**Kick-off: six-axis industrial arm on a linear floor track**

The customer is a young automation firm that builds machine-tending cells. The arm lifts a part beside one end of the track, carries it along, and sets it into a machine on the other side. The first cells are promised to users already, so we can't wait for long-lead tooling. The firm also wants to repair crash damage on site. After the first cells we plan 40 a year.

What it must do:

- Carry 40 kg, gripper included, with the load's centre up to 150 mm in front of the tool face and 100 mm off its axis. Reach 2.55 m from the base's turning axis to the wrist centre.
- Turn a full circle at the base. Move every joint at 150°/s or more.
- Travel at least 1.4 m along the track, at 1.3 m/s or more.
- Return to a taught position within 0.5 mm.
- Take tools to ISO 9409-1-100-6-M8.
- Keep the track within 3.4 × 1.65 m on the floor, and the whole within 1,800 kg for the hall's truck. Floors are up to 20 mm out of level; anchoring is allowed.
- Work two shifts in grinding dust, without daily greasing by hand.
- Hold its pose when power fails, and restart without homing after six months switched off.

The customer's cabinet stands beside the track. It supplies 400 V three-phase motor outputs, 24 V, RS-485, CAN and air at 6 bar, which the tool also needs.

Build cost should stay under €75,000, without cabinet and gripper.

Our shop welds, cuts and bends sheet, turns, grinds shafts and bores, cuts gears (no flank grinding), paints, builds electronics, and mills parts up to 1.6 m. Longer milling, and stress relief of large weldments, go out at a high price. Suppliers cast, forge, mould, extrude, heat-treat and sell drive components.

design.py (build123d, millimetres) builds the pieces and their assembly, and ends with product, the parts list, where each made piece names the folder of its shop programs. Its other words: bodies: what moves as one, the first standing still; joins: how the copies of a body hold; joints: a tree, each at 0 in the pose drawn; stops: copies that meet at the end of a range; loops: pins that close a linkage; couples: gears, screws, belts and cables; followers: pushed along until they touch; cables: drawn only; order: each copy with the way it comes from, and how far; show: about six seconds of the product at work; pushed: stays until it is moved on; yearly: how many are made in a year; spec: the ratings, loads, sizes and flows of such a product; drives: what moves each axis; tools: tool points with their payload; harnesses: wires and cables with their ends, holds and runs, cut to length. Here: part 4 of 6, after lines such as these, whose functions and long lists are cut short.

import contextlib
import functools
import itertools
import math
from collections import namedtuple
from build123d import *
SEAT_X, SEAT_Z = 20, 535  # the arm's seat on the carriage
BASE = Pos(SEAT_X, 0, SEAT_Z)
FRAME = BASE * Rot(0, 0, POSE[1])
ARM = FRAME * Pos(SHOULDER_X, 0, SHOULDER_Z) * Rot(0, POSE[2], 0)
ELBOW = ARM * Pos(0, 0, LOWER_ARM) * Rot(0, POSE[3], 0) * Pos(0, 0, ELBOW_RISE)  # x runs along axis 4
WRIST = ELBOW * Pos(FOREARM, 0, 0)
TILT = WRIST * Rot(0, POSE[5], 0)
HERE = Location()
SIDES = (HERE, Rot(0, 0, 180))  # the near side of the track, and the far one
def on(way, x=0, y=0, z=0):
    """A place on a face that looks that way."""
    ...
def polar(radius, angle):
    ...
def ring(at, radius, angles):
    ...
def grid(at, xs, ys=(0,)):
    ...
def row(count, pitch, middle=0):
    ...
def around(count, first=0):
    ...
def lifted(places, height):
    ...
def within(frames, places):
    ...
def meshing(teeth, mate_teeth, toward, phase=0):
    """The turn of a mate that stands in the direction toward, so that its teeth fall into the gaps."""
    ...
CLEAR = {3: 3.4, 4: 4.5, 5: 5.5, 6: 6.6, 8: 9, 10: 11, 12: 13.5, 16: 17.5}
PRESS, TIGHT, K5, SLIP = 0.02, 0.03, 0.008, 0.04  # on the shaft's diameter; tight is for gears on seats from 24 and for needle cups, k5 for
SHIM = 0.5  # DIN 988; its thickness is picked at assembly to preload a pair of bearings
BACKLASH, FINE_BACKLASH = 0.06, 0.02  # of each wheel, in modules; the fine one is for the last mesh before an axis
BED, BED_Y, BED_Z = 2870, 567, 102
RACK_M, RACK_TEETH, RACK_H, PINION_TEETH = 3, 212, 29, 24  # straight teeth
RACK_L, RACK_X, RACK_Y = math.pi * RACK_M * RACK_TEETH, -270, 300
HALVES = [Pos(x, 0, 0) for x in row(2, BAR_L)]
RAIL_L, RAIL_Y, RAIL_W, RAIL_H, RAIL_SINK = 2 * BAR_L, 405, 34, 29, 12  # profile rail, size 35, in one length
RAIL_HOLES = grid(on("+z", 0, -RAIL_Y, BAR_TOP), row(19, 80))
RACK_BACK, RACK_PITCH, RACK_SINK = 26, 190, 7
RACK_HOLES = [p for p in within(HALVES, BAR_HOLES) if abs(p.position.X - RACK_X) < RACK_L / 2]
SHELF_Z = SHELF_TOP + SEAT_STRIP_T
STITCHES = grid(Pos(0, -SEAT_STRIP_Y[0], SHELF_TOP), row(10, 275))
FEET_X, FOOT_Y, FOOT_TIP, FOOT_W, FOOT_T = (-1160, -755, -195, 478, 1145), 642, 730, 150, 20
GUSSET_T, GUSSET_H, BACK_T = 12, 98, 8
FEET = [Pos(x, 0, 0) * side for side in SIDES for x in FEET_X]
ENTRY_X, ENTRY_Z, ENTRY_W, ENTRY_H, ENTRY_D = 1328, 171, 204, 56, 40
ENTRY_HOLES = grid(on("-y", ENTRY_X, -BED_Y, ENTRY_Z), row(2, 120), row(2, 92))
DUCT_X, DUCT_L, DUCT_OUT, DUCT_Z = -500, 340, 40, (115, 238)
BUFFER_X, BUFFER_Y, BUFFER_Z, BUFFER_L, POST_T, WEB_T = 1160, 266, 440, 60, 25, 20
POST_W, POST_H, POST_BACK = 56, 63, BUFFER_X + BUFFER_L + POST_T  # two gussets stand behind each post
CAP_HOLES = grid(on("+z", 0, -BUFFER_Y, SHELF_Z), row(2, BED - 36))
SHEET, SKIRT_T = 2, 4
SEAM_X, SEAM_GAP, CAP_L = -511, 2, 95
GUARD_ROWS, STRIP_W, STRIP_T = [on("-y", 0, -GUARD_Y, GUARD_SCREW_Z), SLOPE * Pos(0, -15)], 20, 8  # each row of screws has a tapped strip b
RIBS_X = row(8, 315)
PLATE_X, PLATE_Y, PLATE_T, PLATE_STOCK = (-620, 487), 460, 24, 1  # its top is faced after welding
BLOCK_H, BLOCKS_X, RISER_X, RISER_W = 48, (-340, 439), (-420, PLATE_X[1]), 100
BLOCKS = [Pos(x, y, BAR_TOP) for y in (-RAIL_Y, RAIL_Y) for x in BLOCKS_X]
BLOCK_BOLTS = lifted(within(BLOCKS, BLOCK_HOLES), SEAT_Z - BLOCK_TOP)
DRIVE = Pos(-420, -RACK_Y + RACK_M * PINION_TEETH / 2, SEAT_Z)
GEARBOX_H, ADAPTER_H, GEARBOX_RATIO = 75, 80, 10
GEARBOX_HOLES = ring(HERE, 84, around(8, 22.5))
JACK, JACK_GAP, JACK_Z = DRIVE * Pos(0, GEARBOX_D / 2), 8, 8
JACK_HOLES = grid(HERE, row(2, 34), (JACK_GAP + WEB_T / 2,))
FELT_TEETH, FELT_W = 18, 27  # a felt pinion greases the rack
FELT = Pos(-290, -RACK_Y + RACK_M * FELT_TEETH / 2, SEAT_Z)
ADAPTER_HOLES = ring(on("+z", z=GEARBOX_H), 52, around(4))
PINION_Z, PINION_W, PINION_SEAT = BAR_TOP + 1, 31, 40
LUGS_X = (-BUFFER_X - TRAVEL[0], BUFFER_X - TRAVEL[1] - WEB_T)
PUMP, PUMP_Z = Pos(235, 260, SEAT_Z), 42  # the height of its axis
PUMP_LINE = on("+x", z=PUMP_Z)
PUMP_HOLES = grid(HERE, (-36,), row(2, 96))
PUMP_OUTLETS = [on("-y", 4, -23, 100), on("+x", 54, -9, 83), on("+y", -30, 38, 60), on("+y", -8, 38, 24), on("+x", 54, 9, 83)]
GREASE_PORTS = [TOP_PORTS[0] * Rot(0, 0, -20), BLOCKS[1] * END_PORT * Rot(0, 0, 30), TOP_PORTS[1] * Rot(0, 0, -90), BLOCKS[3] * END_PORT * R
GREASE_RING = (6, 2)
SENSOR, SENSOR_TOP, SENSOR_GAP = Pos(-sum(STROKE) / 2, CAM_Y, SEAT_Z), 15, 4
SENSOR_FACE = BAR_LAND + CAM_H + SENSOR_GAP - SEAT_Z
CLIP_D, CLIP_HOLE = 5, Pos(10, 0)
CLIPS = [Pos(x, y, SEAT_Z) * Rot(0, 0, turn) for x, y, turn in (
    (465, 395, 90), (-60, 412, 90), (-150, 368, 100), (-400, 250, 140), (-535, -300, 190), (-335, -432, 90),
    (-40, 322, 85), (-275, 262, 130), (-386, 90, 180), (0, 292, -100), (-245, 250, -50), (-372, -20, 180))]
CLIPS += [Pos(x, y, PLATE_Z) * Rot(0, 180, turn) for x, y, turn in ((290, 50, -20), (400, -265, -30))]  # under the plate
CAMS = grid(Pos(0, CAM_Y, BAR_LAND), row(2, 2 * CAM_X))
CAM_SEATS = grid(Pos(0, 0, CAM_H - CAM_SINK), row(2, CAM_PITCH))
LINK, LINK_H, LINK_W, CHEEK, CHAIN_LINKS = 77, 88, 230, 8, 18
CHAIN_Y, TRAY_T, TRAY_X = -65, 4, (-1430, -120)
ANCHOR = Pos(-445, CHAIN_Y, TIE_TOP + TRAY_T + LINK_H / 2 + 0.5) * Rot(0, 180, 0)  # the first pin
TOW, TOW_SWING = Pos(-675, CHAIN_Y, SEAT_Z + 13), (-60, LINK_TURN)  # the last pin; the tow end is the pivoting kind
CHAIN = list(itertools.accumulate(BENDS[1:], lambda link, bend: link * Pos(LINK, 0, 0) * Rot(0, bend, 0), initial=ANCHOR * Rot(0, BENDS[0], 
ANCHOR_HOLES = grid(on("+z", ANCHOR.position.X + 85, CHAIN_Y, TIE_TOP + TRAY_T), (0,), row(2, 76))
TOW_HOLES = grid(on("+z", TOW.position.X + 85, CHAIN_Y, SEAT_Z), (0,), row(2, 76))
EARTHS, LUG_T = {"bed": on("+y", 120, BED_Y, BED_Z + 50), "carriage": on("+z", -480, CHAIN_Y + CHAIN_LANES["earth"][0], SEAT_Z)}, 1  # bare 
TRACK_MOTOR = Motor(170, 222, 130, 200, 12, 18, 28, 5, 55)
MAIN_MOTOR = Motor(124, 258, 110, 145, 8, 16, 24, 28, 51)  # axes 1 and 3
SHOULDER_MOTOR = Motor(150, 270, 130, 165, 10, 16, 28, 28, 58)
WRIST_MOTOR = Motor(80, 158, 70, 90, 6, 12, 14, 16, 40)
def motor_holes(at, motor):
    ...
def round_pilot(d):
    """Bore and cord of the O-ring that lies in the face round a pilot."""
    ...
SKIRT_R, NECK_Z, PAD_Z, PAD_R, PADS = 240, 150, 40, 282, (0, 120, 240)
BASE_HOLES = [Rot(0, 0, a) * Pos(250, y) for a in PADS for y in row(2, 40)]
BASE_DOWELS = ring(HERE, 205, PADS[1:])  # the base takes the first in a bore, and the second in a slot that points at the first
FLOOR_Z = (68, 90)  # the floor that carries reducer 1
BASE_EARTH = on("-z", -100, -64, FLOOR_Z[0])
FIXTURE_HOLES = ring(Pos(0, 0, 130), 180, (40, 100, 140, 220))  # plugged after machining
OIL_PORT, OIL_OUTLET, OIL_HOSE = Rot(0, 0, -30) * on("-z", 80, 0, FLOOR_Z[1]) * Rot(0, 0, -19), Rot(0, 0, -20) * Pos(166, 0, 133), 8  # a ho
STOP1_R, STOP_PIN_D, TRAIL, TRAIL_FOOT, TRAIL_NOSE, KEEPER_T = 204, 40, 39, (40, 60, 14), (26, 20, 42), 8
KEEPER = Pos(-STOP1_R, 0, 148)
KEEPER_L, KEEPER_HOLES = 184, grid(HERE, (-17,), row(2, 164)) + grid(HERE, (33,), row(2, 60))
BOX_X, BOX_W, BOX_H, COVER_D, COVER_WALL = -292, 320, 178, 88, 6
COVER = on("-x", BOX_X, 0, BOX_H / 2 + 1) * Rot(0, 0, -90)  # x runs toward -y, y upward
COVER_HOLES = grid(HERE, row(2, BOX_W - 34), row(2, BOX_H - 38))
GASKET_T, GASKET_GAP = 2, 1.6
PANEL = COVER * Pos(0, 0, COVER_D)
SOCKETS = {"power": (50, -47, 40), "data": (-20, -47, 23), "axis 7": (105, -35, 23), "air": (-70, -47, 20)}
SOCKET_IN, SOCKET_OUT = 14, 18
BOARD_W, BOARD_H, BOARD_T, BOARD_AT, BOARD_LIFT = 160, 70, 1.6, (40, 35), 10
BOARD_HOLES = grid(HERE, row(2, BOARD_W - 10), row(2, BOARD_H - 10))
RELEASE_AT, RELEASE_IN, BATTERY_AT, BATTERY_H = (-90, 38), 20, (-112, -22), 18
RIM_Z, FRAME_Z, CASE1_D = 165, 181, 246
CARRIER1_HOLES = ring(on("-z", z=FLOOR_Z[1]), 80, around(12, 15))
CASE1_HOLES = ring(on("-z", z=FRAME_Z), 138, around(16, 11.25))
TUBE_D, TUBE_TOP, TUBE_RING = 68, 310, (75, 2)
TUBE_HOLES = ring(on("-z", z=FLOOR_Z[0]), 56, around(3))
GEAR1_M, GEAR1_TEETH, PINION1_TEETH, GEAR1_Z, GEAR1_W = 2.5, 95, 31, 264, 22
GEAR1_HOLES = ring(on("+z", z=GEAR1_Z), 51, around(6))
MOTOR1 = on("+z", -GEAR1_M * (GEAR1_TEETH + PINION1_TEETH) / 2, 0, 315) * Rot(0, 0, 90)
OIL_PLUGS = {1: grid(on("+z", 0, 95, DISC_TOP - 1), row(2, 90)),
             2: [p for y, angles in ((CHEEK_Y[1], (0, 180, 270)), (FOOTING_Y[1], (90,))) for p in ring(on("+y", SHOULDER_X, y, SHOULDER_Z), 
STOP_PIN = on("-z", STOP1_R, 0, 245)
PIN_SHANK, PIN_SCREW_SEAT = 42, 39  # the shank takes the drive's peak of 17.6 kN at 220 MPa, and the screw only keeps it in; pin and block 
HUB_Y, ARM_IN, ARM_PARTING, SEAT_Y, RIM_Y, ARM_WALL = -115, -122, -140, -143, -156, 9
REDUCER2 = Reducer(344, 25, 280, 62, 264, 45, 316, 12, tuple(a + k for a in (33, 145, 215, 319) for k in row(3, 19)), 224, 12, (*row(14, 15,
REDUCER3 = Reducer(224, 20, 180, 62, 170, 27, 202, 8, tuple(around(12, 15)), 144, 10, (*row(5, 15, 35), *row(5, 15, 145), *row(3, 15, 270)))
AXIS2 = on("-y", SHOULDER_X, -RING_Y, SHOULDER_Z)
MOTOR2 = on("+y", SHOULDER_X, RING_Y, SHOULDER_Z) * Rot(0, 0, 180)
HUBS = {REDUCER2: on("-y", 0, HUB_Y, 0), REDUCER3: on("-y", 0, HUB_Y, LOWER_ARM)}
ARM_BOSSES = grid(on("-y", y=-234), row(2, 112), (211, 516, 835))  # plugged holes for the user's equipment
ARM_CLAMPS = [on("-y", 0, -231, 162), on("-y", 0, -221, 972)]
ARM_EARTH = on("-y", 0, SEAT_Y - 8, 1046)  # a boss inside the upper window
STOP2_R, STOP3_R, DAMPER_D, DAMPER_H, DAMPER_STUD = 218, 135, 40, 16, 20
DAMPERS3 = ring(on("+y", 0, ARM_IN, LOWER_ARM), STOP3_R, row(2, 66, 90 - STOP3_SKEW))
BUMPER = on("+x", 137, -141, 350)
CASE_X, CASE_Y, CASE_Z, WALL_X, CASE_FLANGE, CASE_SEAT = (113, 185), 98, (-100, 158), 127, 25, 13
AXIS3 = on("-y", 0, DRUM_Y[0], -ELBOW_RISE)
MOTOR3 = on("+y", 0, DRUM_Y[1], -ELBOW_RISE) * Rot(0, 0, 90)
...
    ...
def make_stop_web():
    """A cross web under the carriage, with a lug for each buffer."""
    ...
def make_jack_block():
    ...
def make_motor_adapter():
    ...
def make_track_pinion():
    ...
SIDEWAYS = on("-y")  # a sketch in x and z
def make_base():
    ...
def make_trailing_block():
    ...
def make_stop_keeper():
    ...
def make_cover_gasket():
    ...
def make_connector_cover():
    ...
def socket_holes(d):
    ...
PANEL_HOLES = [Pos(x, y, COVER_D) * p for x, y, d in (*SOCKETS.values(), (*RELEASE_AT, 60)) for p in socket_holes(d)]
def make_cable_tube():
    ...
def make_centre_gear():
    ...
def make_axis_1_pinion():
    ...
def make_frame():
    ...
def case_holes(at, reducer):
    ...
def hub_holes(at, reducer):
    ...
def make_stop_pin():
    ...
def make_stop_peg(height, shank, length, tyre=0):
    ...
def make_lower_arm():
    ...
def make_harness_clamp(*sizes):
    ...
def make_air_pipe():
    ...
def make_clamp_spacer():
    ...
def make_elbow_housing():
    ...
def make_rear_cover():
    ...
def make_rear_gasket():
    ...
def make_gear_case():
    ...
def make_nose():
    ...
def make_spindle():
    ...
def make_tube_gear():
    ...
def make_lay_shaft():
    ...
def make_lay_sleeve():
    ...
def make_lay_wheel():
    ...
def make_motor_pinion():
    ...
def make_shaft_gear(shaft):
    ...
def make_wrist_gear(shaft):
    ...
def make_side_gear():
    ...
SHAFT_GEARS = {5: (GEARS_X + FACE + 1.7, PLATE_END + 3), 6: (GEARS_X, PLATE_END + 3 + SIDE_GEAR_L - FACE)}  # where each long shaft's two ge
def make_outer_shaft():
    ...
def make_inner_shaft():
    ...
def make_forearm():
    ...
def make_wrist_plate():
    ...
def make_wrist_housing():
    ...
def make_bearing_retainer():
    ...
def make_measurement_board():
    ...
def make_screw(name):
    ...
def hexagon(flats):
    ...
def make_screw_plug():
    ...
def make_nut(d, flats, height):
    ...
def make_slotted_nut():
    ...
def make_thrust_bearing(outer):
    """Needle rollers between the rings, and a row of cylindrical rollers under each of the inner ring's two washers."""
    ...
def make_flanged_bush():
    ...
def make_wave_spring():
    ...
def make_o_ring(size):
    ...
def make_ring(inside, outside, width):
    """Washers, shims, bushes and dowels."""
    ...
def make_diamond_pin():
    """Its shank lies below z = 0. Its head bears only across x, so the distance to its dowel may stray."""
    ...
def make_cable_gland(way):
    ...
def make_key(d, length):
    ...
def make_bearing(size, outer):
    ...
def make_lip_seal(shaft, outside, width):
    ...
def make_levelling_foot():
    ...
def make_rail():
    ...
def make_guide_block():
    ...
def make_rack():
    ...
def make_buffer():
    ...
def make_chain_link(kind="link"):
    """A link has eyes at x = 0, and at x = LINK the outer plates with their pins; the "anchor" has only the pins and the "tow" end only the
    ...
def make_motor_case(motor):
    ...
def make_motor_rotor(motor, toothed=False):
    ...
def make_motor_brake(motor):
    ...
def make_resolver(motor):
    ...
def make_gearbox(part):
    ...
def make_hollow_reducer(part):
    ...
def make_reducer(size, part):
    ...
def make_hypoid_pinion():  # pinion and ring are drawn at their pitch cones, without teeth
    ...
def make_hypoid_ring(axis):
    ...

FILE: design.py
@piece
def make_mitre_gear(driven):
    """The driven gear stands in the tail bearing on its own hub, so that it is set before the flange shaft slides in."""
    cone, virtual = MITRE_M * MITRE_TEETH / math.sqrt(2), MITRE_TEETH * math.sqrt(2)
    on_back = lambda h, part=1.0: (part * (cone + h) / math.sqrt(2), part * (cone - h) / math.sqrt(2))

    def gap(z):
        heights = [f * MITRE_M for f in (-1.25, -0.7, -0.35, 0, 0.35, 0.7, 1.3)]
        flank = [polar(z * on_back(h)[0] / on_back(h)[1], 180 / MITRE_TEETH - half_tooth(MITRE_M, virtual, cone + h, backlash=FINE_BACKLASH) * math.sqrt(2)) for h in heights]
        return Pos(0, 0, z) * outline(flank + [(x, -y) for x, y in flank[::-1]]).outer_wire()
    seat, journal = 10 if driven else 12.5, (B32906[0] + PRESS / 2) / 2
    hub = [(18, TILT_SEAT + SHIM), (journal, TILT_SEAT + SHIM), (journal, TAIL_END), (seat, TAIL_END)] if driven else [(18, TILT_SEAT - SHIM), (seat, TILT_SEAT - SHIM)]
    with BuildPart() as gear:
        revolved([(seat, MITRE_FRONT), (18, MITRE_FRONT), on_back(-1.7 * MITRE_M, 0.7), on_back(MITRE_M, 0.7), on_back(MITRE_M), (MITRE_M * MITRE_TEETH - MITRE_BACK, MITRE_BACK), (18, MITRE_BACK), *hub])
        add([Rot(0, 0, a) * Solid.make_loft([gap(MITRE_FRONT - 2), gap(MITRE_BACK + 1)], ruled=True) for a in around(MITRE_TEETH, 180 / MITRE_TEETH)], mode=Mode.SUBTRACT)
        rod(36, MITRE_FRONT, MITRE_BACK)
        with together():
            rod(2 * seat, MITRE_FRONT, MITRE_BACK, mode=Mode.SUBTRACT)
            keyway(2 * seat, MITRE_FRONT, TAIL_END)
    return gear.part


@piece
def make_socket(d):
    with BuildPart() as socket:
        prism(hull((*polar(d / 2 + 8, 225), 5), (0, 0, d / 2 + 3)), 3, [HERE, Rot(0, 0, 180)])
        rod(d - 0.4, -SOCKET_IN, SOCKET_OUT)
        drill(lifted(socket_holes(d), 3), CLEAR[4], 3)
    return socket.part


@piece
def make_brake_release():
    with BuildPart() as unit:
        turned((-RELEASE_IN, 39.6, 0, 88, 3, 62, 12))
        rod(11, 12, 15, ring(HERE, 20, around(6)))
        drill(lifted(socket_holes(60), 3), CLEAR[4], 3)
    return unit.part


@piece
def make_battery():
    with BuildPart() as pack:
        prism(square(14, 68, 4), 3)
        prism(square(30, 44, 5), BATTERY_H)
        drill(grid(Pos(0, 0, 3), (0,), row(2, 56)), CLEAR[4], 3)
    return pack.part


@piece
def make_grease_pump(part):
    with BuildPart() as pump:
        if part == "body":
            block(-46, 34, -56, 56, 0, 4, 6)
            prism(hull((-18, 18, 14), (18, 18, 14), (16, 62, 18), (-16, 62, 18)), 56, across(-50))
            revolved([(0, 4), (39, 4, 4), (39, 40, 4), (31, 40), (31, 24), (0, 24)], PUMP_LINE)  # the collar that the cartridge screws into
            drafted(oblong(-8, 32, -19, 19, 5), Pos(0, 0, 74), 38, edge=4)  # metering block
            block(26, 54, -17, 17, 76, 90, 3)
            prism(hexagon(11), 5, Pos(44, 0, 90))
            prism(hexagon(14), 8, Pos(-30, 0, 79))  # bleed screw
            for outlet in (PUMP_OUTLETS[k] for k in (0, 2, 3)):
                rod(11, -16, 0, outlet)
            rod(32, 0, 42, on("-y", -4, 0, PUMP_Z))
            drill(lifted(PUMP_HOLES, 4), CLEAR[6], 4)
        elif part == "motor":
            revolved([(0, -112), (25, -112, 5), (25, -72), (22, -72), (22, -62), (28, -62, 2), (28, -50), (0, -50)], PUMP_LINE)
        elif part == "knob":
            revolved([(0, 42), (13, 42), (13, 56, 4), (0, 56)], on("-y", -4, 0, PUMP_Z))
            rod(4, 46, 57, ring(on("-y", -4, 0, PUMP_Z), 14, around(10)), Mode.SUBTRACT)
        else:
            revolved([(0, 24), (31, 24), (31, 132), (29, 134), (29, 160, 14), (19, 188, 4), (10, 190), (10, 198, 2), (0, 198)], PUMP_LINE)
    return pump.part


@piece
def make_grease_elbow():
    with BuildPart() as elbow:
        block(-5, 5, -5, 9, 0, 13, 1)
        rod(6, -6, 0)
    return elbow.part


@piece
def make_drain_elbow():
    with BuildPart() as elbow:
        turned((-8, 10, 0, 13, 42))
        rod(12, 0, 12, on("+x", z=35))
    return elbow.part


@piece
def make_drain_coupling(part):
    with BuildPart() as coupling:
        if part == "body":
            rod(10, -24, 0)
            prism(hexagon(19), 20)
            rod(14, 0, 40, on("+x", z=12))
            prism(hexagon(19), 8, on("+x", 13, 0, 12))
        else:
            revolved([(7, 24), (10.5, 24), (10.5, 50, 2), (0, 50), (0, 40), (7, 40)], on("+x", z=12))
    return coupling.part


@piece
def make_air_connector():
    with BuildPart() as connector:
        turned((0, 20, JOINT_L), (0, CORD, UNION_SOCKET, 7.5, JOINT_L))
    return connector.part


@piece
def make_rotary_union(part):
    low, high = UNION_Z
    outlet, grip = UNION_OUTLET.position, row(2, CLAMP_W + 0.2, FRAME_CLAMPS[0].position.Z)
    with BuildPart() as union:
        if part == "body":
            turned((low, 20, high), (low, CORD, low + UNION_SOCKET, 9, high - 20, CORD + 0.06, high))
        else:
            rod(CORD, high - 19.8, outlet.Z + 8)
            for z0, z1 in ((high + 1, grip[0]), (grip[1], outlet.Z + 8)):  # shoulders to either side of the clamp, with flats that lie on the frame
                block(-8, 8, -CORD / 2, CORD / 2, z0, z1)
            rod(16, -outlet.Y, 0, UNION_OUTLET)
            rod(9, high - 20, outlet.Z + 4.5, mode=Mode.SUBTRACT)
            rod(8, -outlet.Y, 0, UNION_OUTLET, Mode.SUBTRACT)
    return union.part


@piece
def make_felt_pinion(part):
    low = PINION_Z - SEAT_Z
    with BuildPart() as felt:
        if part == "axle":
            turned((low - 3, 20, low - 0.3, 12, low + FELT_W + 0.3, 20, -PLATE_T, 12, 0), (low - 3, 0, low + 8, 3, -8, 6, 0))
            prism(hexagon(22), -12, Pos(0, 0, -PLATE_T))
            rod(3, low + 8, 0, mode=Mode.SUBTRACT)
            rod(3, -7, 7, on("+x", z=low + FELT_W / 2), Mode.SUBTRACT)
        else:
            turned((low, tip(RACK_M, FELT_TEETH), low + FELT_W), (low, 12.1, low + FELT_W))
            teeth(RACK_M, FELT_TEETH, low, low + FELT_W)
    return felt.part


@piece
def make_cable_clip():
    r = CLIP_D / 2
    with BuildPart() as clip:
        prism(outline([(15, 0), (15, 2), (r + 2, 2), (r + 2, CLIP_D + 2, r + 2), (-r - 2, CLIP_D + 2, r + 2), (-r - 2, 0), (-r, 0), (-r, CLIP_D, r), (r, CLIP_D, r), (r, 0)]), 10, on("-y", y=5))
        drill(CLIP_HOLE * Pos(0, 0, 2), CLEAR[4], 2)
    return clip.part


@piece
def make_proximity_switch():
    with BuildPart() as switch:
        rod(18, SENSOR_FACE, SENSOR_TOP)
    return switch.part


@piece
def make_valve_island():
    with BuildPart() as island:
        prism(square(18, VALVE_W + 28, 4), 6)
        prism(square(VALVE_L, VALVE_W, 2), 16)
        prism(square(12, VALVE_W, 2), 2 * VALVE_PORT, grid(HERE, row(2, VALVE_L - 12)))
        prism(square(19, 60, 2), 10, grid(Pos(0, 0, 16), row(5, 21)))
        drill(lifted(VALVE_HOLES, 6), CLEAR[6], 6)
    return island.part


@piece
def make_hose_clamp():
    with BuildPart() as clamp:
        prism(oblong(-45, 45, 0, 2 * HOSE_Z, 5), 44, on("-y", y=22))
        rod(HOSE_D, -22, 22, [on("-y", x, 0, HOSE_Z) for x in row(2, HOSE_PITCH)], Mode.SUBTRACT)
        drill(grid(Pos(0, 0, 2 * HOSE_Z), row(2, 74)), CLEAR[6], 2 * HOSE_Z)
    return clamp.part


@piece
def make_hose_clamp_plate():
    with BuildPart() as cap:
        prism(square(88, 42, 3), HOSE_CAP)
        drill(grid(Pos(0, 0, HOSE_CAP), row(2, 74)), CLEAR[6], HOSE_CAP)
    return cap.part


@piece
def make_damper():
    with BuildPart() as damper:
        revolved([(0, -20), (DAMPER_STUD / 2, -20), (DAMPER_STUD / 2, 0), (DAMPER_D / 2, 0), (DAMPER_D / 2, DAMPER_H, 3), (0, DAMPER_H)])
        prism(hexagon(14), -8, Pos(0, 0, DAMPER_H), Mode.SUBTRACT)
    return damper.part


@piece
def make_bumper():
    with BuildPart() as bumper:
        drafted(square(64, 28, 6), HERE, 20, edge=4)
        drill(grid(Pos(0, 0, 20), row(2, 40)), CLEAR[6], 20)
        drill(grid(Pos(0, 0, 20), row(2, 40)), 12, 16)
    return bumper.part


# ================================================================ where things stand
CAP_SEATS = within(SIDES, [Pos(CAP_HOLES[1].position.X, y, SHELF_Z) * Rot(0, 0, -90) for y in row(2, 2 * BUFFER_Y)])
POSTS = [Pos(0, y, SHELF_Z) * across(x) for x in row(2, 2 * POST_BACK - POST_T) for y in row(2, 2 * BUFFER_Y)]
POST_GUSSETS = [Pos(end * POST_BACK, y, SHELF_Z) * Rot(0, 0, 90 - 90 * end) * SIDEWAYS for end in (-1, 1) for side in (-1, 1) for y in row(2, POST_W - GUSSET_T, side * BUFFER_Y)]
ROLLING = -math.degrees(2 / (RACK_M * PINION_TEETH))  # degrees of the pinion for each millimetre of track
PINION = DRIVE * Rot(0, 0, 270 + ROLLING * (DRIVE.position.X - RACK_X))
FELT_ROLLING = ROLLING * PINION_TEETH / FELT_TEETH
AXIS4, AXIS5, AXIS6, BEVEL, LID = ELBOW * ALONG, TILT * on("-y"), TILT * ALONG, TILT * on("+y"), WRIST * on("-y", y=-WRIST_Y)
MITRE, TAIL, FAR_CHEEK = BEVEL * Rot(0, 0, 180 / MITRE_TEETH), AXIS6 * on("-z"), WRIST * on("+y")
MOTORS = {1: FRAME * MOTOR1, 2: FRAME * MOTOR2, 3: ELBOW * MOTOR3, **{k: ELBOW * line * BACKWARD for k, line in MOTOR_LINE.items()}, 7: DRIVE * Pos(0, 0, GEARBOX_H + ADAPTER_H) * Rot(0, 0, 90)}
ROTORS = {1: MOTORS[1] * Rot(0, 0, meshing(GEAR1_TEETH, PINION1_TEETH, 180) - 90), **{k: ELBOW * line * Rot(0, 0, MOTOR_PHASE[k]) * BACKWARD for k, line in MOTOR_LINE.items()}}
LAY_SHAFT = ELBOW * LAY * Rot(0, 0, meshing(GEAR4_TEETH, LAY_TEETH, 180))
PINIONS = {k: WRIST * line * Rot(0, 0, meshing(WRIST_TEETH, WRIST_TEETH, PINION_ANGLE[k])) for k, line in PINION_LINE.items()}
RETAINERS = {k: WRIST * line * on("-z", z=ZARN_SEAT[0]) for k, line in PINION_LINE.items()}
BOARD = BASE * COVER * Pos(*BOARD_AT) * on("-z", z=COVER_D - COVER_WALL - BOARD_LIFT)
BATTERY = BASE * COVER * Pos(*BATTERY_AT) * on("-z", z=COVER_D - COVER_WALL)


def diamond(dowel, pin):
    """The place of a diamond pin, turned so that its x points at its dowel."""
    toward = (pin.inverse() * dowel).position
    return pin * Rot(0, 0, math.degrees(math.atan2(toward.Y, toward.X)))


def socket_place(name):
    return BASE * PANEL * Pos(*SOCKETS[name][:2])


if __name__ == "__main__":
    assembly = Compound(children=[
        # track
        HERE * make_near_beam(),  # Near beam-1
        HERE * make_far_beam(),  # Far beam-1
        *[place * make_cross_tie() for place in [Pos(x, 0, 0) * Rot(0, 0, 90) for x in FEET_X]],  # Cross tie
        *[place * make_upper_beam() for place in SIDES],  # Upper beam
        *[place * make_seat_bar() for place in within(SIDES, HALVES)],  # Seat bar
        *[place * make_inner_beam() for place in SIDES],  # Inner beam
        *[place * make_seat_strip() for place in SIDES],  # Seat strip
        *[place * make_stitch_weld() for place in within(SIDES, STITCHES)],  # Stitch weld
        *[place * make_foot_plate() for place in FEET],  # Foot plate
        *[place * make_foot_back() for place in within(FEET, [on("-y", 0, -BED_Y, BED_Z + FOOT_T)])],  # Foot back
        *[place * make_gusset() for place in within(FEET, [across(x - GUSSET_T / 2) * Pos(-BED_Y - BACK_T, BED_Z + FOOT_T) for x in row(2, FOOT_W - GUSSET_T)])],  # Gusset
        *[place * make_buffer_post() for place in POSTS],  # Buffer post
        *[place * make_post_gusset() for place in POST_GUSSETS],  # Post gusset
        *[place * make_skirt("short") for place in SIDES],  # Short skirt
        *[place * make_skirt("long") for place in SIDES],  # Long skirt
        *[place * make_tapped_strip("short") for place in within(SIDES, lifted(GUARD_ROWS, -SHEET - SKIRT_T))],  # Short strip
        *[place * make_tapped_strip("long") for place in within(SIDES, lifted(GUARD_ROWS, -SHEET - SKIRT_T))],  # Long strip
        Pos(DUCT_X, 0, 0) * make_duct_cover(),  # Duct cover-1
        *[place * make_duct_end() for place in [across(x) for x in row(2, DUCT_L + SKIRT_T, DUCT_X)]],  # Duct end
        HERE * make_chain_tray(),  # Chain tray-1
        *[place * make_nut(6, 10, 5.2) for place in within(ANCHOR_HOLES, [on("-z", z=-TRAY_T)])],  # Tray nut
        EARTHS["bed"] * Pos(0, 0, LUG_T) * make_screw("ISO4762 M6x10"),  # Bed earth screw-1
        *[place * make_levelling_foot() for place in within(FEET, [Pos(0, -FOOT_Y)])],  # Levelling foot
        *[place * make_ring(0, 124, 9) for place in within(FEET, [Pos(0, -FOOT_Y)])],  # Foot pad
        *[place * make_nut(20, 30, 18) for place in within(FEET, [Pos(0, -FOOT_Y, BED_Z + FOOT_T)])],  # Foot nut
        *[place * make_grout("rail") for place in SIDES],  # Rail grout
        HERE * make_grout("rack"),  # Rack grout-1
        *[place * make_rail() for place in SIDES],  # Rail
        *[place * make_screw("ISO4762 M8x30") for place in within(within(SIDES, HALVES), lifted(RAIL_HOLES, RAIL_H - RAIL_SINK))],  # Rail screw
        HERE * make_rack(),  # Rack-1
        *[place * make_screw("ISO4762 M8x35") for place in lifted(RACK_HOLES, RACK_H - RACK_SINK)],  # Rack screw
        *[place * make_switch_cam() for place in CAMS],  # Switch cam
        *[place * make_screw("ISO4762 M8x25") for place in within(CAMS, CAM_SEATS)],  # Cam screw
        *[place * make_buffer() for place in [on(way, side * (BUFFER_X + BUFFER_L), y, BUFFER_Z) for way, side in (("+x", -1), ("-x", 1)) for y in row(2, 2 * BUFFER_Y)]],  # Buffer
        *[place * make_guard("short") for place in SIDES],  # Short guard
        *[place * make_guard("long") for place in SIDES],  # Long guard
        *[place * make_guard_rib() for place in within(SIDES, [across(x) for x in RIBS_X])],  # Guard rib
        *[place * make_screw("ISO7380 M8x16") for place in within(SIDES, guard_holes("short")[0] + guard_holes("long")[0])],  # Guard screw
        *[place * make_screw("ISO7380 M8x16") for place in within(SIDES, guard_holes("short")[1] + guard_holes("long")[1])],  # Skirt screw
        *[place * make_end_band() for place in SIDES],  # End band
        *[place * make_end_plate() for place in within(SIDES, [across(BED / 2 + CAP_L - SHEET)])],  # End plate
        *[place * make_cap_bracket() for place in CAP_SEATS],  # Cap bracket
        *[place * make_screw("ISO7380 M8x10") for place in lifted(CAP_SEATS, SKIRT_T)],  # Cap screw
        on("-y", ENTRY_X, -BED_Y, ENTRY_Z) * make_entry_plate(True),  # Upper entry plate-1
        on("-y", ENTRY_X, -BED_Y, ENTRY_Z) * make_entry_plate(False),  # Lower entry plate-1
        *[place * make_screw("ISO7380 M6x10") for place in lifted(ENTRY_HOLES, SHEET)],  # Entry screw
        ANCHOR * Pos(-LINK, 0, 0) * make_chain_link("anchor"),  # Chain anchor-1
        *[place * make_chain_link() for place in CHAIN],  # Chain link
        TOW * make_chain_link("tow"),  # Chain tow end-1
        *[place * make_screw("ISO4762 M6x20") for place in lifted(ANCHOR_HOLES, 8)],  # Anchor screw
        *[place * make_screw("ISO4762 M6x20") for place in lifted(TOW_HOLES, 8)],  # Tow screw
        # carriage
        *[place * make_guide_block() for place in BLOCKS],  # Guide block
        *[place * make_o_ring(GREASE_RING) for place in within(BLOCKS, [in_gland(Pos(0, 0, BLOCK_H), GREASE_RING)])],  # Block O-ring
        HERE * make_carriage_plate(),  # Carriage plate-1
        *[place * make_riser_bar() for place in grid(HERE, (0,), row(2, 2 * RAIL_Y))],  # Riser bar
        HERE * make_apron(),  # Apron-1
        HERE * make_apron_rib(),  # Apron rib-1
        *[place * make_stop_web() for place in [across(x) for x in LUGS_X]],  # Stop web
        *[place * make_screw("ISO4762 M10x70") for place in lifted(BLOCK_BOLTS, -11)],  # Block screw
        EARTHS["carriage"] * Pos(0, 0, LUG_T) * make_screw("ISO4762 M6x10"),  # Carriage earth screw-1
        DRIVE * make_gearbox("case"),  # Gearbox-1
        PINION * make_gearbox("output"),  # Gearbox output-1
        DRIVE * Rot(0, 0, 90) * make_gearbox("input"),  # Gearbox input-1
        *[place * make_ring(8.4, 16, 1.6) for place in within(DRIVE, lifted(GEARBOX_HOLES, 10))],  # Gearbox washer
        *[place * make_screw("ISO4762 M8x25") for place in within(DRIVE, lifted(GEARBOX_HOLES, 11.6))],  # Gearbox screw
        JACK * make_jack_block(),  # Jack block-1
        *[place * make_screw("ISO4762 M10x35") for place in within(JACK, lifted(JACK_HOLES, 20))],  # Jack block screw
        JACK * on("+y", 0, 40, JACK_Z) * make_screw("ISO4017 M8x40"),  # Jack screw-1
        JACK * on("+y", 0, JACK_GAP + WEB_T, JACK_Z) * make_nut(8, 13, 6.8),  # Jack nut-1
        FELT * make_felt_pinion("axle"),  # Felt pinion axle-1
        FELT * Rot(0, 0, 270 + FELT_ROLLING * (FELT.position.X - RACK_X)) * make_felt_pinion("wheel"),  # Felt pinion-1
        PINION * Pos(0, 0, PINION_Z - SEAT_Z) * make_track_pinion(),  # Track pinion-1
        PINION * on("-z", z=PINION_Z - SEAT_Z) * make_ring(17.5, 56, 5),  # Track pinion washer-1
        PINION * on("-z", z=PINION_Z - SEAT_Z - 5) * make_screw("ISO4017 M16x35"),  # Track pinion screw-1
        DRIVE * make_motor_adapter(),  # Motor adapter-1
        *[place * make_screw("ISO4762 M10x40") for place in within(DRIVE, lifted(ADAPTER_HOLES, ADAPTER_H - 55))],  # Adapter screw
        MOTORS[7] * make_motor_case(TRACK_MOTOR),  # Track motor-1
        MOTORS[7] * make_motor_rotor(TRACK_MOTOR),  # Track motor rotor-1
        MOTORS[7] * Pos(0, 0, 0.63 * TRACK_MOTOR.length) * make_motor_brake(TRACK_MOTOR),  # Track motor brake-1
        MOTORS[7] * Pos(0, 0, 0.82 * TRACK_MOTOR.length) * make_resolver(TRACK_MOTOR),  # Track motor resolver-1
        *[place * make_screw("ISO4762 M12x40") for place in lifted(motor_holes(MOTORS[7], TRACK_MOTOR), TRACK_MOTOR.flange)],  # Track motor screw
        PUMP * make_grease_pump("body"),  # Grease pump-1
        PUMP * make_grease_pump("motor"),  # Pump motor-1
        PUMP * make_grease_pump("knob"),  # Pump knob-1
        PUMP * make_grease_pump("cartridge"),  # Pump cartridge-1
        *[place * make_screw("ISO4762 M6x16") for place in within(PUMP, lifted(PUMP_HOLES, 4))],  # Pump screw
        SENSOR * make_proximity_switch(),  # Limit sensor-1
        SENSOR * make_nut(18, 24, 4),  # Sensor nut-1
        *[place * make_grease_elbow() for place in GREASE_PORTS],  # Grease elbow
        *[place * make_cable_clip() for place in CLIPS],  # Cable clip
        *[place * make_screw("ISO4762 M4x10") for place in within(CLIPS, [CLIP_HOLE * Pos(0, 0, 2)])],  # Clip screw
        # base and axis 1
        BASE * make_base(),  # Base-1
        *[place * make_ring(0, 12, 30) for place in within(BASE, lifted(BASE_DOWELS, -14))],  # Base dowel
        *[place * make_ring(17, 30, 3) for place in within(BASE, lifted(BASE_HOLES, PAD_Z))],  # Base washer
        *[place * make_screw("ISO4017 M16x65") for place in within(BASE, lifted(BASE_HOLES, PAD_Z + 3))],  # Base bolt
        *[place * make_screw_plug() for place in within(BASE, lifted(FIXTURE_HOLES, -4.5))],  # Base plug
        BASE * KEEPER * Pos(0, 0, -TRAIL_FOOT[2] - 0.3) * make_trailing_block(),  # Trailing block-1
        BASE * KEEPER * make_stop_keeper(),  # Stop keeper-1
        *[place * make_screw("ISO7380 M8x25") for place in within(BASE * KEEPER, lifted(KEEPER_HOLES, KEEPER_T))],  # Keeper screw
        BASE * OIL_PORT * make_drain_elbow(),  # Drain elbow-1
        BASE * OIL_OUTLET * make_drain_coupling("body"),  # Drain coupling-1
        BASE * OIL_OUTLET * make_drain_coupling("cap"),  # Drain cap-1
        BASE * COVER * Pos(0, 0, -(GASKET_T + GASKET_GAP) / 2) * make_cover_gasket(),  # Cover gasket-1
        BASE * COVER * make_connector_cover(),  # Connector cover-1
        *[place * make_screw("ISO4762 M6x80") for place in within(BASE * COVER, lifted(COVER_HOLES, COVER_D - 18))],  # Cover screw
        socket_place("power") * make_socket(SOCKETS["power"][2]),  # Power socket-1
        socket_place("data") * make_socket(SOCKETS["data"][2]),  # Data socket-1
        socket_place("axis 7") * make_socket(SOCKETS["axis 7"][2]),  # Axis 7 socket-1
        socket_place("air") * make_socket(SOCKETS["air"][2]),  # Air bulkhead-1
        BASE * PANEL * Pos(*RELEASE_AT) * make_brake_release(),  # Brake release-1
        *[place * make_screw("ISO4762 M4x8") for place in within(BASE * COVER, lifted(PANEL_HOLES, 3))],  # Socket screw
        BOARD * make_measurement_board(),  # Measurement board-1
        *[place * make_screw("ISO4762 M3x8") for place in within(BOARD, lifted(BOARD_HOLES, BOARD_T))],  # Board screw
        BATTERY * make_battery(),  # Battery-1
        *[place * make_screw("ISO4762 M4x8") for place in grid(BATTERY * Pos(0, 0, 3), (0,), row(2, 56))],  # Battery screw
        BASE * make_hollow_reducer("carrier"),  # Reducer 1 carrier-1
        FRAME * make_hollow_reducer("case"),  # Reducer 1 case-1
        FRAME * make_hollow_reducer("input"),  # Reducer 1 input-1
        in_gland(FRAME * Pos(0, 0, FRAME_Z), round_pilot(CASE1_D)) * make_o_ring(round_pilot(CASE1_D)),  # Reducer 1 O-ring-1
        in_gland(BASE * on("-z", z=FLOOR_Z[1] - 6), TUBE_RING) * make_o_ring(TUBE_RING),  # Tube O-ring-1
        *[place * make_screw("ISO4762 M12x40") for place in within(BASE, lifted(CARRIER1_HOLES, FLOOR_Z[1] - FLOOR_Z[0]))],  # Carrier screw
        *[place * make_screw("ISO4762 M10x35") for place in within(FRAME, lifted(CASE1_HOLES, FRAME_Z - RIM_Z))],  # Case 1 screw
        BASE * make_cable_tube(),  # Cable tube-1
        *[place * make_screw("ISO4762 M6x16") for place in within(BASE, lifted(TUBE_HOLES, 5))],  # Tube screw
        FRAME * Pos(0, 0, 295) * make_lip_seal(TUBE_D, 85, 8),  # Tube seal-1
        FRAME * make_centre_gear(),  # Centre gear-1
        *[place * make_screw("ISO4762 M8x20") for place in within(FRAME, lifted(GEAR1_HOLES, 10))],  # Centre gear screw
        FRAME * make_frame(),  # Frame-1
        *[place * make_screw_plug() for place in within(FRAME, OIL_PLUGS[1] + OIL_PLUGS[2])],  # Frame oil plug
        MOTORS[1] * make_motor_case(MAIN_MOTOR),  # Motor 1-1
        ROTORS[1] * make_motor_rotor(MAIN_MOTOR),  # Motor 1 rotor-1
        MOTORS[1] * Pos(0, 0, 0.63 * MAIN_MOTOR.length) * make_motor_brake(MAIN_MOTOR),  # Motor 1 brake-1
        MOTORS[1] * Pos(0, 0, 0.82 * MAIN_MOTOR.length) * make_resolver(MAIN_MOTOR),  # Motor 1 resolver-1
        in_gland(MOTORS[1] * on("-z"), round_pilot(MAIN_MOTOR.pilot)) * make_o_ring(round_pilot(MAIN_MOTOR.pilot)),  # Motor 1 O-ring-1
        *[place * make_screw("ISO4762 M8x30") for place in lifted(motor_holes(MOTORS[1], MAIN_MOTOR), MAIN_MOTOR.flange)],  # Motor 1 screw
        ROTORS[1] * on("-z", z=-MAIN_MOTOR.collar) * make_axis_1_pinion(),  # Axis 1 pinion-1
        ROTORS[1] * on("-z", z=-MAIN_MOTOR.reach - 1) * make_ring(10.5, 30, 2.5),  # Pinion 1 washer-1

        ROTORS[1] * on("-z", z=-MAIN_MOTOR.reach - 3.5) * make_screw("ISO7380 M10x20"),  # Pinion 1 screw-1
        FRAME * STOP_PIN * make_stop_pin(),  # Stop pin-1
        FRAME * STOP_PIN * Pos(0, 0, PIN_SCREW_SEAT) * make_screw("ISO4762 M10x100"),  # Stop pin screw-1
        # axes 2 and 3
        FRAME * AXIS2 * make_reducer(REDUCER2, "case"),  # Reducer 2 case-1
        ARM * HUBS[REDUCER2] * Pos(0, 0, -REDUCER2.stand) * make_reducer(REDUCER2, "output"),  # Reducer 2 output-1
        FRAME * AXIS2 * Rot(0, 0, 180) * make_reducer(REDUCER2, "input"),  # Reducer 2 input-1
        in_gland(FRAME * AXIS2 * on("-z"), round_pilot(REDUCER2.body)) * make_o_ring(round_pilot(REDUCER2.body)),  # Reducer 2 O-ring-1
        *[place * make_screw("ISO4762 M12x35") for place in lifted(case_holes(FRAME * AXIS2, REDUCER2), REDUCER2.thick - 8)],  # Case 2 screw
        *[place * make_screw("ISO4762 M12x45") for place in lifted(hub_holes(ARM * HUBS[REDUCER2], REDUCER2), HUB_Y - SEAT_Y)],  # Hub 2 screw
        ELBOW * AXIS3 * make_reducer(REDUCER3, "case"),  # Reducer 3 case-1
        ARM * HUBS[REDUCER3] * Pos(0, 0, -REDUCER3.stand) * make_reducer(REDUCER3, "output"),  # Reducer 3 output-1
        ELBOW * AXIS3 * Rot(0, 0, -90) * make_reducer(REDUCER3, "input"),  # Reducer 3 input-1
        in_gland(ELBOW * AXIS3 * on("-z"), round_pilot(REDUCER3.body)) * make_o_ring(round_pilot(REDUCER3.body)),  # Reducer 3 O-ring-1
        *[place * make_screw("ISO4762 M8x30") for place in lifted(case_holes(ELBOW * AXIS3, REDUCER3), REDUCER3.thick - 8)],  # Case 3 screw
        *[place * make_screw("ISO4762 M10x45") for place in lifted(hub_holes(ARM * HUBS[REDUCER3], REDUCER3), HUB_Y - SEAT_Y)],  # Hub 3 screw
        MOTORS[2] * make_motor_case(SHOULDER_MOTOR),  # Motor 2-1
        MOTORS[2] * make_motor_rotor(SHOULDER_MOTOR),  # Motor 2 rotor-1
        MOTORS[2] * Pos(0, 0, 0.63 * SHOULDER_MOTOR.length) * make_motor_brake(SHOULDER_MOTOR),  # Motor 2 brake-1
        MOTORS[2] * Pos(0, 0, 0.82 * SHOULDER_MOTOR.length) * make_resolver(SHOULDER_MOTOR),  # Motor 2 resolver-1
        in_gland(MOTORS[2] * on("-z"), round_pilot(SHOULDER_MOTOR.pilot)) * make_o_ring(round_pilot(SHOULDER_MOTOR.pilot)),  # Motor 2 O-ring-1
        *[place * make_screw("ISO4762 M10x30") for place in lifted(motor_holes(MOTORS[2], SHOULDER_MOTOR), SHOULDER_MOTOR.flange)],  # Motor 2 screw
        MOTORS[3] * make_motor_case(MAIN_MOTOR),  # Motor 3-1
        MOTORS[3] * make_motor_rotor(MAIN_MOTOR),  # Motor 3 rotor-1
        MOTORS[3] * Pos(0, 0, 0.63 * MAIN_MOTOR.length) * make_motor_brake(MAIN_MOTOR),  # Motor 3 brake-1
        MOTORS[3] * Pos(0, 0, 0.82 * MAIN_MOTOR.length) * make_resolver(MAIN_MOTOR),  # Motor 3 resolver-1
        in_gland(MOTORS[3] * on("-z"), round_pilot(MAIN_MOTOR.pilot)) * make_o_ring(round_pilot(MAIN_MOTOR.pilot)),  # Motor 3 O-ring-1
        *[place * make_screw("ISO4762 M8x30") for place in lifted(motor_holes(MOTORS[3], MAIN_MOTOR), MAIN_MOTOR.flange)],  # Motor 3 screw
        ARM * make_lower_arm(),  # Lower arm-1
        *[place * make_screw_plug() for place in within(ARM, ARM_BOSSES)],  # Arm plug
        *[place * make_damper() for place in within(ARM, DAMPERS3)],  # Axis 3 damper
        ARM * BUMPER * make_bumper(),  # Bumper-1
        *[place * make_screw("ISO4762 M6x16") for place in grid(ARM * BUMPER * Pos(0, 0, 4), row(2, 40))],  # Bumper screw
        BASE * SPACER * make_clamp_spacer(),  # Clamp spacer-1
        BASE * make_air_pipe(),  # Air pipe-1
        BASE * PIPE_JOINT * make_air_connector(),  # Air connector-1
        BASE * make_rotary_union("body"),  # Rotary union-1
        FRAME * make_rotary_union("rotor"),  # Rotary union rotor-1
        BASE * BASE_EARTH * Pos(0, 0, LUG_T) * make_screw("ISO4762 M6x10"),  # Base earth screw-1
        ARM * ARM_EARTH * Pos(0, 0, LUG_T) * make_screw("ISO4762 M6x10"),  # Arm earth screw-1
        *[place * make_harness_clamp(*WAYS["trunk"]) for place in [BASE * BASE_CLAMP]],  # Base clamp
        *[place * make_ring(*WIDE_WASHER) for place in within([BASE * BASE_CLAMP], lifted(CLAMP_HOLES, CLAMP_H))],  # Base clamp washer
        *[place * make_screw("ISO4762 M6x40") for place in within([BASE * BASE_CLAMP], lifted(CLAMP_HOLES, CLAMP_H + WIDE_WASHER[2]))],  # Base clamp screw
        *[place * make_harness_clamp(*WAYS["trunk"]) for place in within(FRAME, FRAME_CLAMPS[:1])],  # Pocket clamp
        *[place * make_ring(*WIDE_WASHER) for place in within(within(FRAME, FRAME_CLAMPS[:1]), lifted(CLAMP_HOLES, CLAMP_H))],  # Pocket clamp washer
        *[place * make_screw("ISO4762 M6x30") for place in within(within(FRAME, FRAME_CLAMPS[:1]), lifted(CLAMP_HOLES, CLAMP_H + WIDE_WASHER[2]))],  # Pocket clamp screw
        *[place * make_harness_clamp(*WAYS["harness"]) for place in within(FRAME, FRAME_CLAMPS[1:])],  # Frame clamp
        *[place * make_screw("ISO4762 M6x30") for place in within(within(FRAME, FRAME_CLAMPS[1:]), lifted(CLAMP_HOLES, CLAMP_H))],  # Frame clamp screw
        *[place * make_harness_clamp(*WAYS["harness"]) for place in within(ARM, ARM_CLAMPS)],  # Arm clamp
        *[place * make_screw("ISO4762 M6x30") for place in within(within(ARM, ARM_CLAMPS), lifted(CLAMP_HOLES, CLAMP_H))],  # Arm clamp screw
        *[place * make_harness_clamp(*WAYS["harness"]) for place in [ELBOW * DRUM_CLAMP]],  # Elbow clamp
        *[place * make_screw("ISO4762 M6x30") for place in within([ELBOW * DRUM_CLAMP], lifted(CLAMP_HOLES, CLAMP_H))],  # Elbow clamp screw
        # elbow and axis 4
        ELBOW * make_elbow_housing(),  # Elbow housing-1
        *[place * make_stop_peg(*PEG_SIZES[2]) for place in within(ARM, PEGS[2])],  # Axis 2 peg
        *[place * make_ring(*PEG_TYRE) for place in within(ARM, lifted(PEGS[2], PEG_SIZES[2][0] - PEG_TYRE[2]))],  # Peg tyre
        ELBOW * PEGS[3] * make_stop_peg(*PEG_SIZES[3]),  # Axis 3 peg-1
        *[place * make_screw_plug() for place in within(ELBOW, DRUM_PLUGS)],  # Elbow oil plug
        ELBOW * GLANDS[0] * make_cable_gland(GLAND_BORES[0]),  # Power gland-1
        ELBOW * GLANDS[1] * make_cable_gland(GLAND_BORES[1]),  # Resolver gland-1
        ELBOW * CASE_PINS[0] * Pos(0, 0, -10) * make_ring(0, 8, 20),  # Case dowel-1
        ELBOW * diamond(*CASE_PINS) * make_diamond_pin(),  # Case diamond pin-1
        ELBOW * make_gear_case(),  # Gear case-1
        *[place * make_screw("ISO4762 M12x40") for place in within(ELBOW, lifted(CASE_HOLES, CASE_SEAT))],  # Gear case screw
        *[place * make_screw_plug() for place in within(ELBOW, CASE_PLUGS)],  # Case oil plug
        ELBOW * NOSE_PINS[0] * Pos(0, 0, -10) * make_ring(0, 8, 20),  # Nose dowel-1
        ELBOW * diamond(*NOSE_PINS) * make_diamond_pin(),  # Nose diamond pin-1
        ELBOW * make_nose(),  # Nose-1
        *[place * make_screw("ISO4762 M10x40") for place in within(ELBOW, lifted(NOSE_HOLES, NOSE_FLANGE))],  # Nose screw
        ELBOW * REAR * make_rear_cover(),  # Rear cover-1
        ELBOW * REAR * Pos(0, 0, (GASKET_GAP - GASKET_T) / 2) * make_rear_gasket(),  # Rear gasket-1
        *[place * make_screw("ISO4762 M6x18") for place in within(ELBOW * REAR, lifted(REAR_HOLES, REAR_SEAT))],  # Rear cover screw
        MOTORS[4] * make_motor_case(WRIST_MOTOR),  # Motor 4-1
        ROTORS[4] * make_motor_rotor(WRIST_MOTOR, True),  # Motor 4 rotor-1
        MOTORS[4] * Pos(0, 0, 0.63 * WRIST_MOTOR.length) * make_motor_brake(WRIST_MOTOR),  # Motor 4 brake-1
        MOTORS[4] * Pos(0, 0, 0.82 * WRIST_MOTOR.length) * make_resolver(WRIST_MOTOR),  # Motor 4 resolver-1
        in_gland(MOTORS[4] * on("-z"), round_pilot(WRIST_MOTOR.pilot)) * make_o_ring(round_pilot(WRIST_MOTOR.pilot)),  # Motor 4 O-ring-1
        *[place * make_screw("ISO4762 M6x25") for place in lifted(motor_holes(MOTORS[4], WRIST_MOTOR), WRIST_MOTOR.flange)],  # Motor 4 screw
        MOTORS[5] * make_motor_case(WRIST_MOTOR),  # Motor 5-1
        ROTORS[5] * make_motor_rotor(WRIST_MOTOR),  # Motor 5 rotor-1
        MOTORS[5] * Pos(0, 0, 0.63 * WRIST_MOTOR.length) * make_motor_brake(WRIST_MOTOR),  # Motor 5 brake-1
        MOTORS[5] * Pos(0, 0, 0.82 * WRIST_MOTOR.length) * make_resolver(WRIST_MOTOR),  # Motor 5 resolver-1
        in_gland(MOTORS[5] * on("-z"), round_pilot(WRIST_MOTOR.pilot)) * make_o_ring(round_pilot(WRIST_MOTOR.pilot)),  # Motor 5 O-ring-1
        *[place * make_screw("ISO4762 M6x25") for place in lifted(motor_holes(MOTORS[5], WRIST_MOTOR), WRIST_MOTOR.flange)],  # Motor 5 screw
        MOTORS[6] * make_motor_case(WRIST_MOTOR),  # Motor 6-1
        ROTORS[6] * make_motor_rotor(WRIST_MOTOR),  # Motor 6 rotor-1
        MOTORS[6] * Pos(0, 0, 0.63 * WRIST_MOTOR.length) * make_motor_brake(WRIST_MOTOR),  # Motor 6 brake-1
        MOTORS[6] * Pos(0, 0, 0.82 * WRIST_MOTOR.length) * make_resolver(WRIST_MOTOR),  # Motor 6 resolver-1
        in_gland(MOTORS[6] * on("-z"), round_pilot(WRIST_MOTOR.pilot)) * make_o_ring(round_pilot(WRIST_MOTOR.pilot)),  # Motor 6 O-ring-1
        *[place * make_screw("ISO4762 M6x25") for place in lifted(motor_holes(MOTORS[6], WRIST_MOTOR), WRIST_MOTOR.flange)],  # Motor 6 screw
        ROTORS[5] * Pos(0, 0, -WRIST_MOTOR.reach - 1) * make_motor_pinion(),  # Motor 5 pinion-1
        ROTORS[5] * on("-z", z=-WRIST_MOTOR.reach - 1) * make_ring(*WIDE_WASHER),  # Pinion 5 washer-1
        ROTORS[5] * on("-z", z=-WRIST_MOTOR.reach - 2.6) * make_screw("ISO7380 M6x16"),  # Pinion 5 screw-1
        ROTORS[6] * on("-z", z=-WRIST_MOTOR.collar) * make_motor_pinion(),  # Motor 6 pinion-1
        ROTORS[6] * on("-z", z=-WRIST_MOTOR.reach - 1) * make_ring(*WIDE_WASHER),  # Pinion 6 washer-1
        ROTORS[6] * on("-z", z=-WRIST_MOTOR.reach - 2.6) * make_screw("ISO7380 M6x16"),  # Pinion 6 screw-1
        LAY_SHAFT * make_lay_shaft(),  # Lay shaft-1
        LAY_SHAFT * Pos(0, 0, GEARS_X) * make_lay_wheel(),  # Lay wheel-1
        LAY_SHAFT * key_place(14, GEARS_X + 8) * make_key(14, 12),  # Lay key-1
        *[place * make_bearing(B6000, False) for place in [LAY_SHAFT * Pos(0, 0, x) for x in (WALL_X - B6000[2], CASE_X[1] + 1)]],  # Lay bearing inner
        *[place * make_bearing(B6000, True) for place in [LAY_SHAFT * Pos(0, 0, x) for x in (WALL_X - B6000[2], CASE_X[1] + 1)]],  # Lay bearing outer
        *[place * make_lay_sleeve() for place in within(ELBOW * SLEEVE_LINE, [Pos(0, 0, WALL_X - B6000[2]), Pos(0, 0, CASE_X[1] + 1 + B6000[2]) * Rot(0, 180, 0)])],  # Lay sleeve
        AXIS4 * make_spindle(),  # Spindle-1
        *[place * make_bearing(B7016, False) for place in [AXIS4 * Pos(0, 0, x) for x in SPINDLE_BEARINGS]],  # Spindle bearing inner
        *[place * make_bearing(B7016, True) for place in [AXIS4 * Pos(0, 0, x) for x in SPINDLE_BEARINGS]],  # Spindle bearing outer
        AXIS4 * Pos(0, 0, NOSE_END - 14) * make_lip_seal(125, 150, 12),  # Spindle seal-1
        AXIS4 * Pos(0, 0, SPINDLE_BEARINGS[0] - SHIM) * make_ring(80, 100, SHIM),  # Spindle shim-1
        AXIS4 * make_tube_gear(),  # Tube gear-1
        *[place * make_screw("ISO4762 M6x20") for place in within(within(AXIS4, GEAR4_HOLES), [on("-z", z=GEAR4_X + 7)])],  # Tube gear screw
        ELBOW * make_forearm(),  # Forearm-1
        *[place * make_screw("ISO4762 M8x40") for place in within(within(AXIS4, SPINDLE_HOLES), [on("-z", z=COLLAR_X - 22)])],  # Spindle screw
        # drive shafts
        AXIS4 * make_outer_shaft(),  # Outer shaft-1
        AXIS4 * make_inner_shaft(),  # Inner shaft-1
        *[place * make_bearing(B6005, False) for place in [AXIS4 * Pos(0, 0, x) for x in SHAFT_BEARINGS]],  # Shaft bearing inner
        *[place * make_bearing(B6005, True) for place in [AXIS4 * Pos(0, 0, x) for x in SHAFT_BEARINGS]],  # Shaft bearing outer
        AXIS4 * Pos(0, 0, SHAFT_BEARINGS[1] + B6005[2]) * make_wave_spring(),  # Shaft spring-1
        AXIS4 * Pos(0, 0, GEAR_SEAL_X) * make_lip_seal(25, 42, 7),  # Gear seal-1
        *[place * make_flanged_bush() for place in within(AXIS4, [on("-z", z=SHAFT_GEARS[5][0]), on("+z", z=SHAFT_GEARS[5][1] + FACE)])],  # Shaft bush
        AXIS4 * Pos(0, 0, sum(SHAFT_GEARS[5]) / 2) * make_ring(INNER_D + BUSH_PLAY / 2, 14.04, 10),  # Middle bush-1
        AXIS4 * Pos(0, 0, SHAFT_GEARS[5][0]) * make_shaft_gear(24),  # Shaft gear 5-1
        AXIS4 * Pos(0, 0, SHAFT_GEARS[5][1]) * make_wrist_gear(24),  # Wrist gear 5-1
        *[place * make_key(24, 10) for place in [AXIS4 * key_place(24, x + FACE / 2) for x in SHAFT_GEARS[5]]],  # Shaft key 5
        AXIS4 * Pos(0, 0, SHAFT_GEARS[6][0]) * make_shaft_gear(INNER_SEAT),  # Shaft gear 6-1
        AXIS4 * on("-z", z=SHAFT_GEARS[6][1] + FACE) * make_wrist_gear(INNER_SEAT),  # Wrist gear 6-1
        *[place * make_key(INNER_SEAT, 10) for place in [AXIS4 * key_place(INNER_SEAT, x + FACE / 2) for x in SHAFT_GEARS[6]]],  # Shaft key 6
        # wrist
        ELBOW * make_wrist_plate(),  # Wrist plate-1
        AXIS4 * on("-z", z=PLATE_END) * make_lip_seal(25, 40, 7),  # Shaft seal-1
        WRIST * make_wrist_housing(),  # Wrist housing-1
        *[place * make_screw("ISO4762 M10x55") for place in within(within(AXIS4, WRIST_HOLES), [on("-z", z=TUBE_END - 14)])],  # Wrist screw
        AXIS4 * WRIST_DOWELS[0] * Pos(0, 0, TUBE_END - 10) * make_ring(0, 8, 40),  # Wrist dowel-1
        *[place * make_diamond_pin() for place in within(AXIS4 * diamond(*WRIST_DOWELS), [on("-z", z=TUBE_END), on("+z", z=PLATE_END)])],  # Wrist diamond pin
        PINIONS[5] * make_hypoid_pinion(),  # Hypoid pinion 5-1
        AXIS5 * make_hypoid_ring(5),  # Hypoid ring 5-1
        PINIONS[5] * Pos(0, 0, PINION_BEARING_X) * make_thrust_bearing(False),  # Pinion bearing 5 inner-1
        PINIONS[5] * Pos(0, 0, PINION_BEARING_X) * make_thrust_bearing(True),  # Pinion bearing 5 outer-1
        PINIONS[5] * on("-z", z=PINION_BEARING_X) * make_slotted_nut(),  # Pinion nut 5-1
        PINIONS[5] * Pos(0, 0, PINION_BEARING_X + ZARN[2]) * make_ring(ZARN[0] + 0.1, PINION_COLLAR, SHIM),  # Pinion shim 5-1
        PINIONS[5] * Pos(0, 0, NEEDLE_X) * make_ring(HK2020[0] + SLIP, HK2020[1] + TIGHT, HK2020[2]),  # Needle bearing 5-1
        RETAINERS[5] * make_bearing_retainer(),  # Retainer 5-1
        *[place * make_screw("ISO4762 M6x18") for place in within(RETAINERS[5], lifted(RETAINER_HOLES, RETAINER_T))],  # Retainer 5 screw
        PINIONS[5] * Pos(0, 0, WRIST_BACK + 3) * make_side_gear(),  # Side gear 5-1
        PINIONS[5] * on("-z", z=WRIST_BACK + 3) * make_ring(5.5, 18, 2),  # Side gear 5 washer-1
        PINIONS[5] * on("-z", z=WRIST_BACK + 1) * make_screw("ISO7380 M5x10"),  # Side gear 5 screw-1
        PINIONS[6] * make_hypoid_pinion(),  # Hypoid pinion 6-1
        MITRE * make_hypoid_ring(6),  # Hypoid ring 6-1
        PINIONS[6] * Pos(0, 0, PINION_BEARING_X) * make_thrust_bearing(False),  # Pinion bearing 6 inner-1
        PINIONS[6] * Pos(0, 0, PINION_BEARING_X) * make_thrust_bearing(True),  # Pinion bearing 6 outer-1
        PINIONS[6] * on("-z", z=PINION_BEARING_X) * make_slotted_nut(),  # Pinion nut 6-1
        PINIONS[6] * Pos(0, 0, PINION_BEARING_X + ZARN[2]) * make_ring(ZARN[0] + 0.1, PINION_COLLAR, SHIM),  # Pinion shim 6-1
        PINIONS[6] * Pos(0, 0, NEEDLE_X) * make_ring(HK2020[0] + SLIP, HK2020[1] + TIGHT, HK2020[2]),  # Needle bearing 6-1
        RETAINERS[6] * make_bearing_retainer(),  # Retainer 6-1
        *[place * make_screw("ISO4762 M6x18") for place in within(RETAINERS[6], lifted(RETAINER_HOLES, RETAINER_T))],  # Retainer 6 screw
        PINIONS[6] * on("-z", z=WRIST_BACK + 3 + SIDE_GEAR_L) * make_side_gear(),  # Side gear 6-1
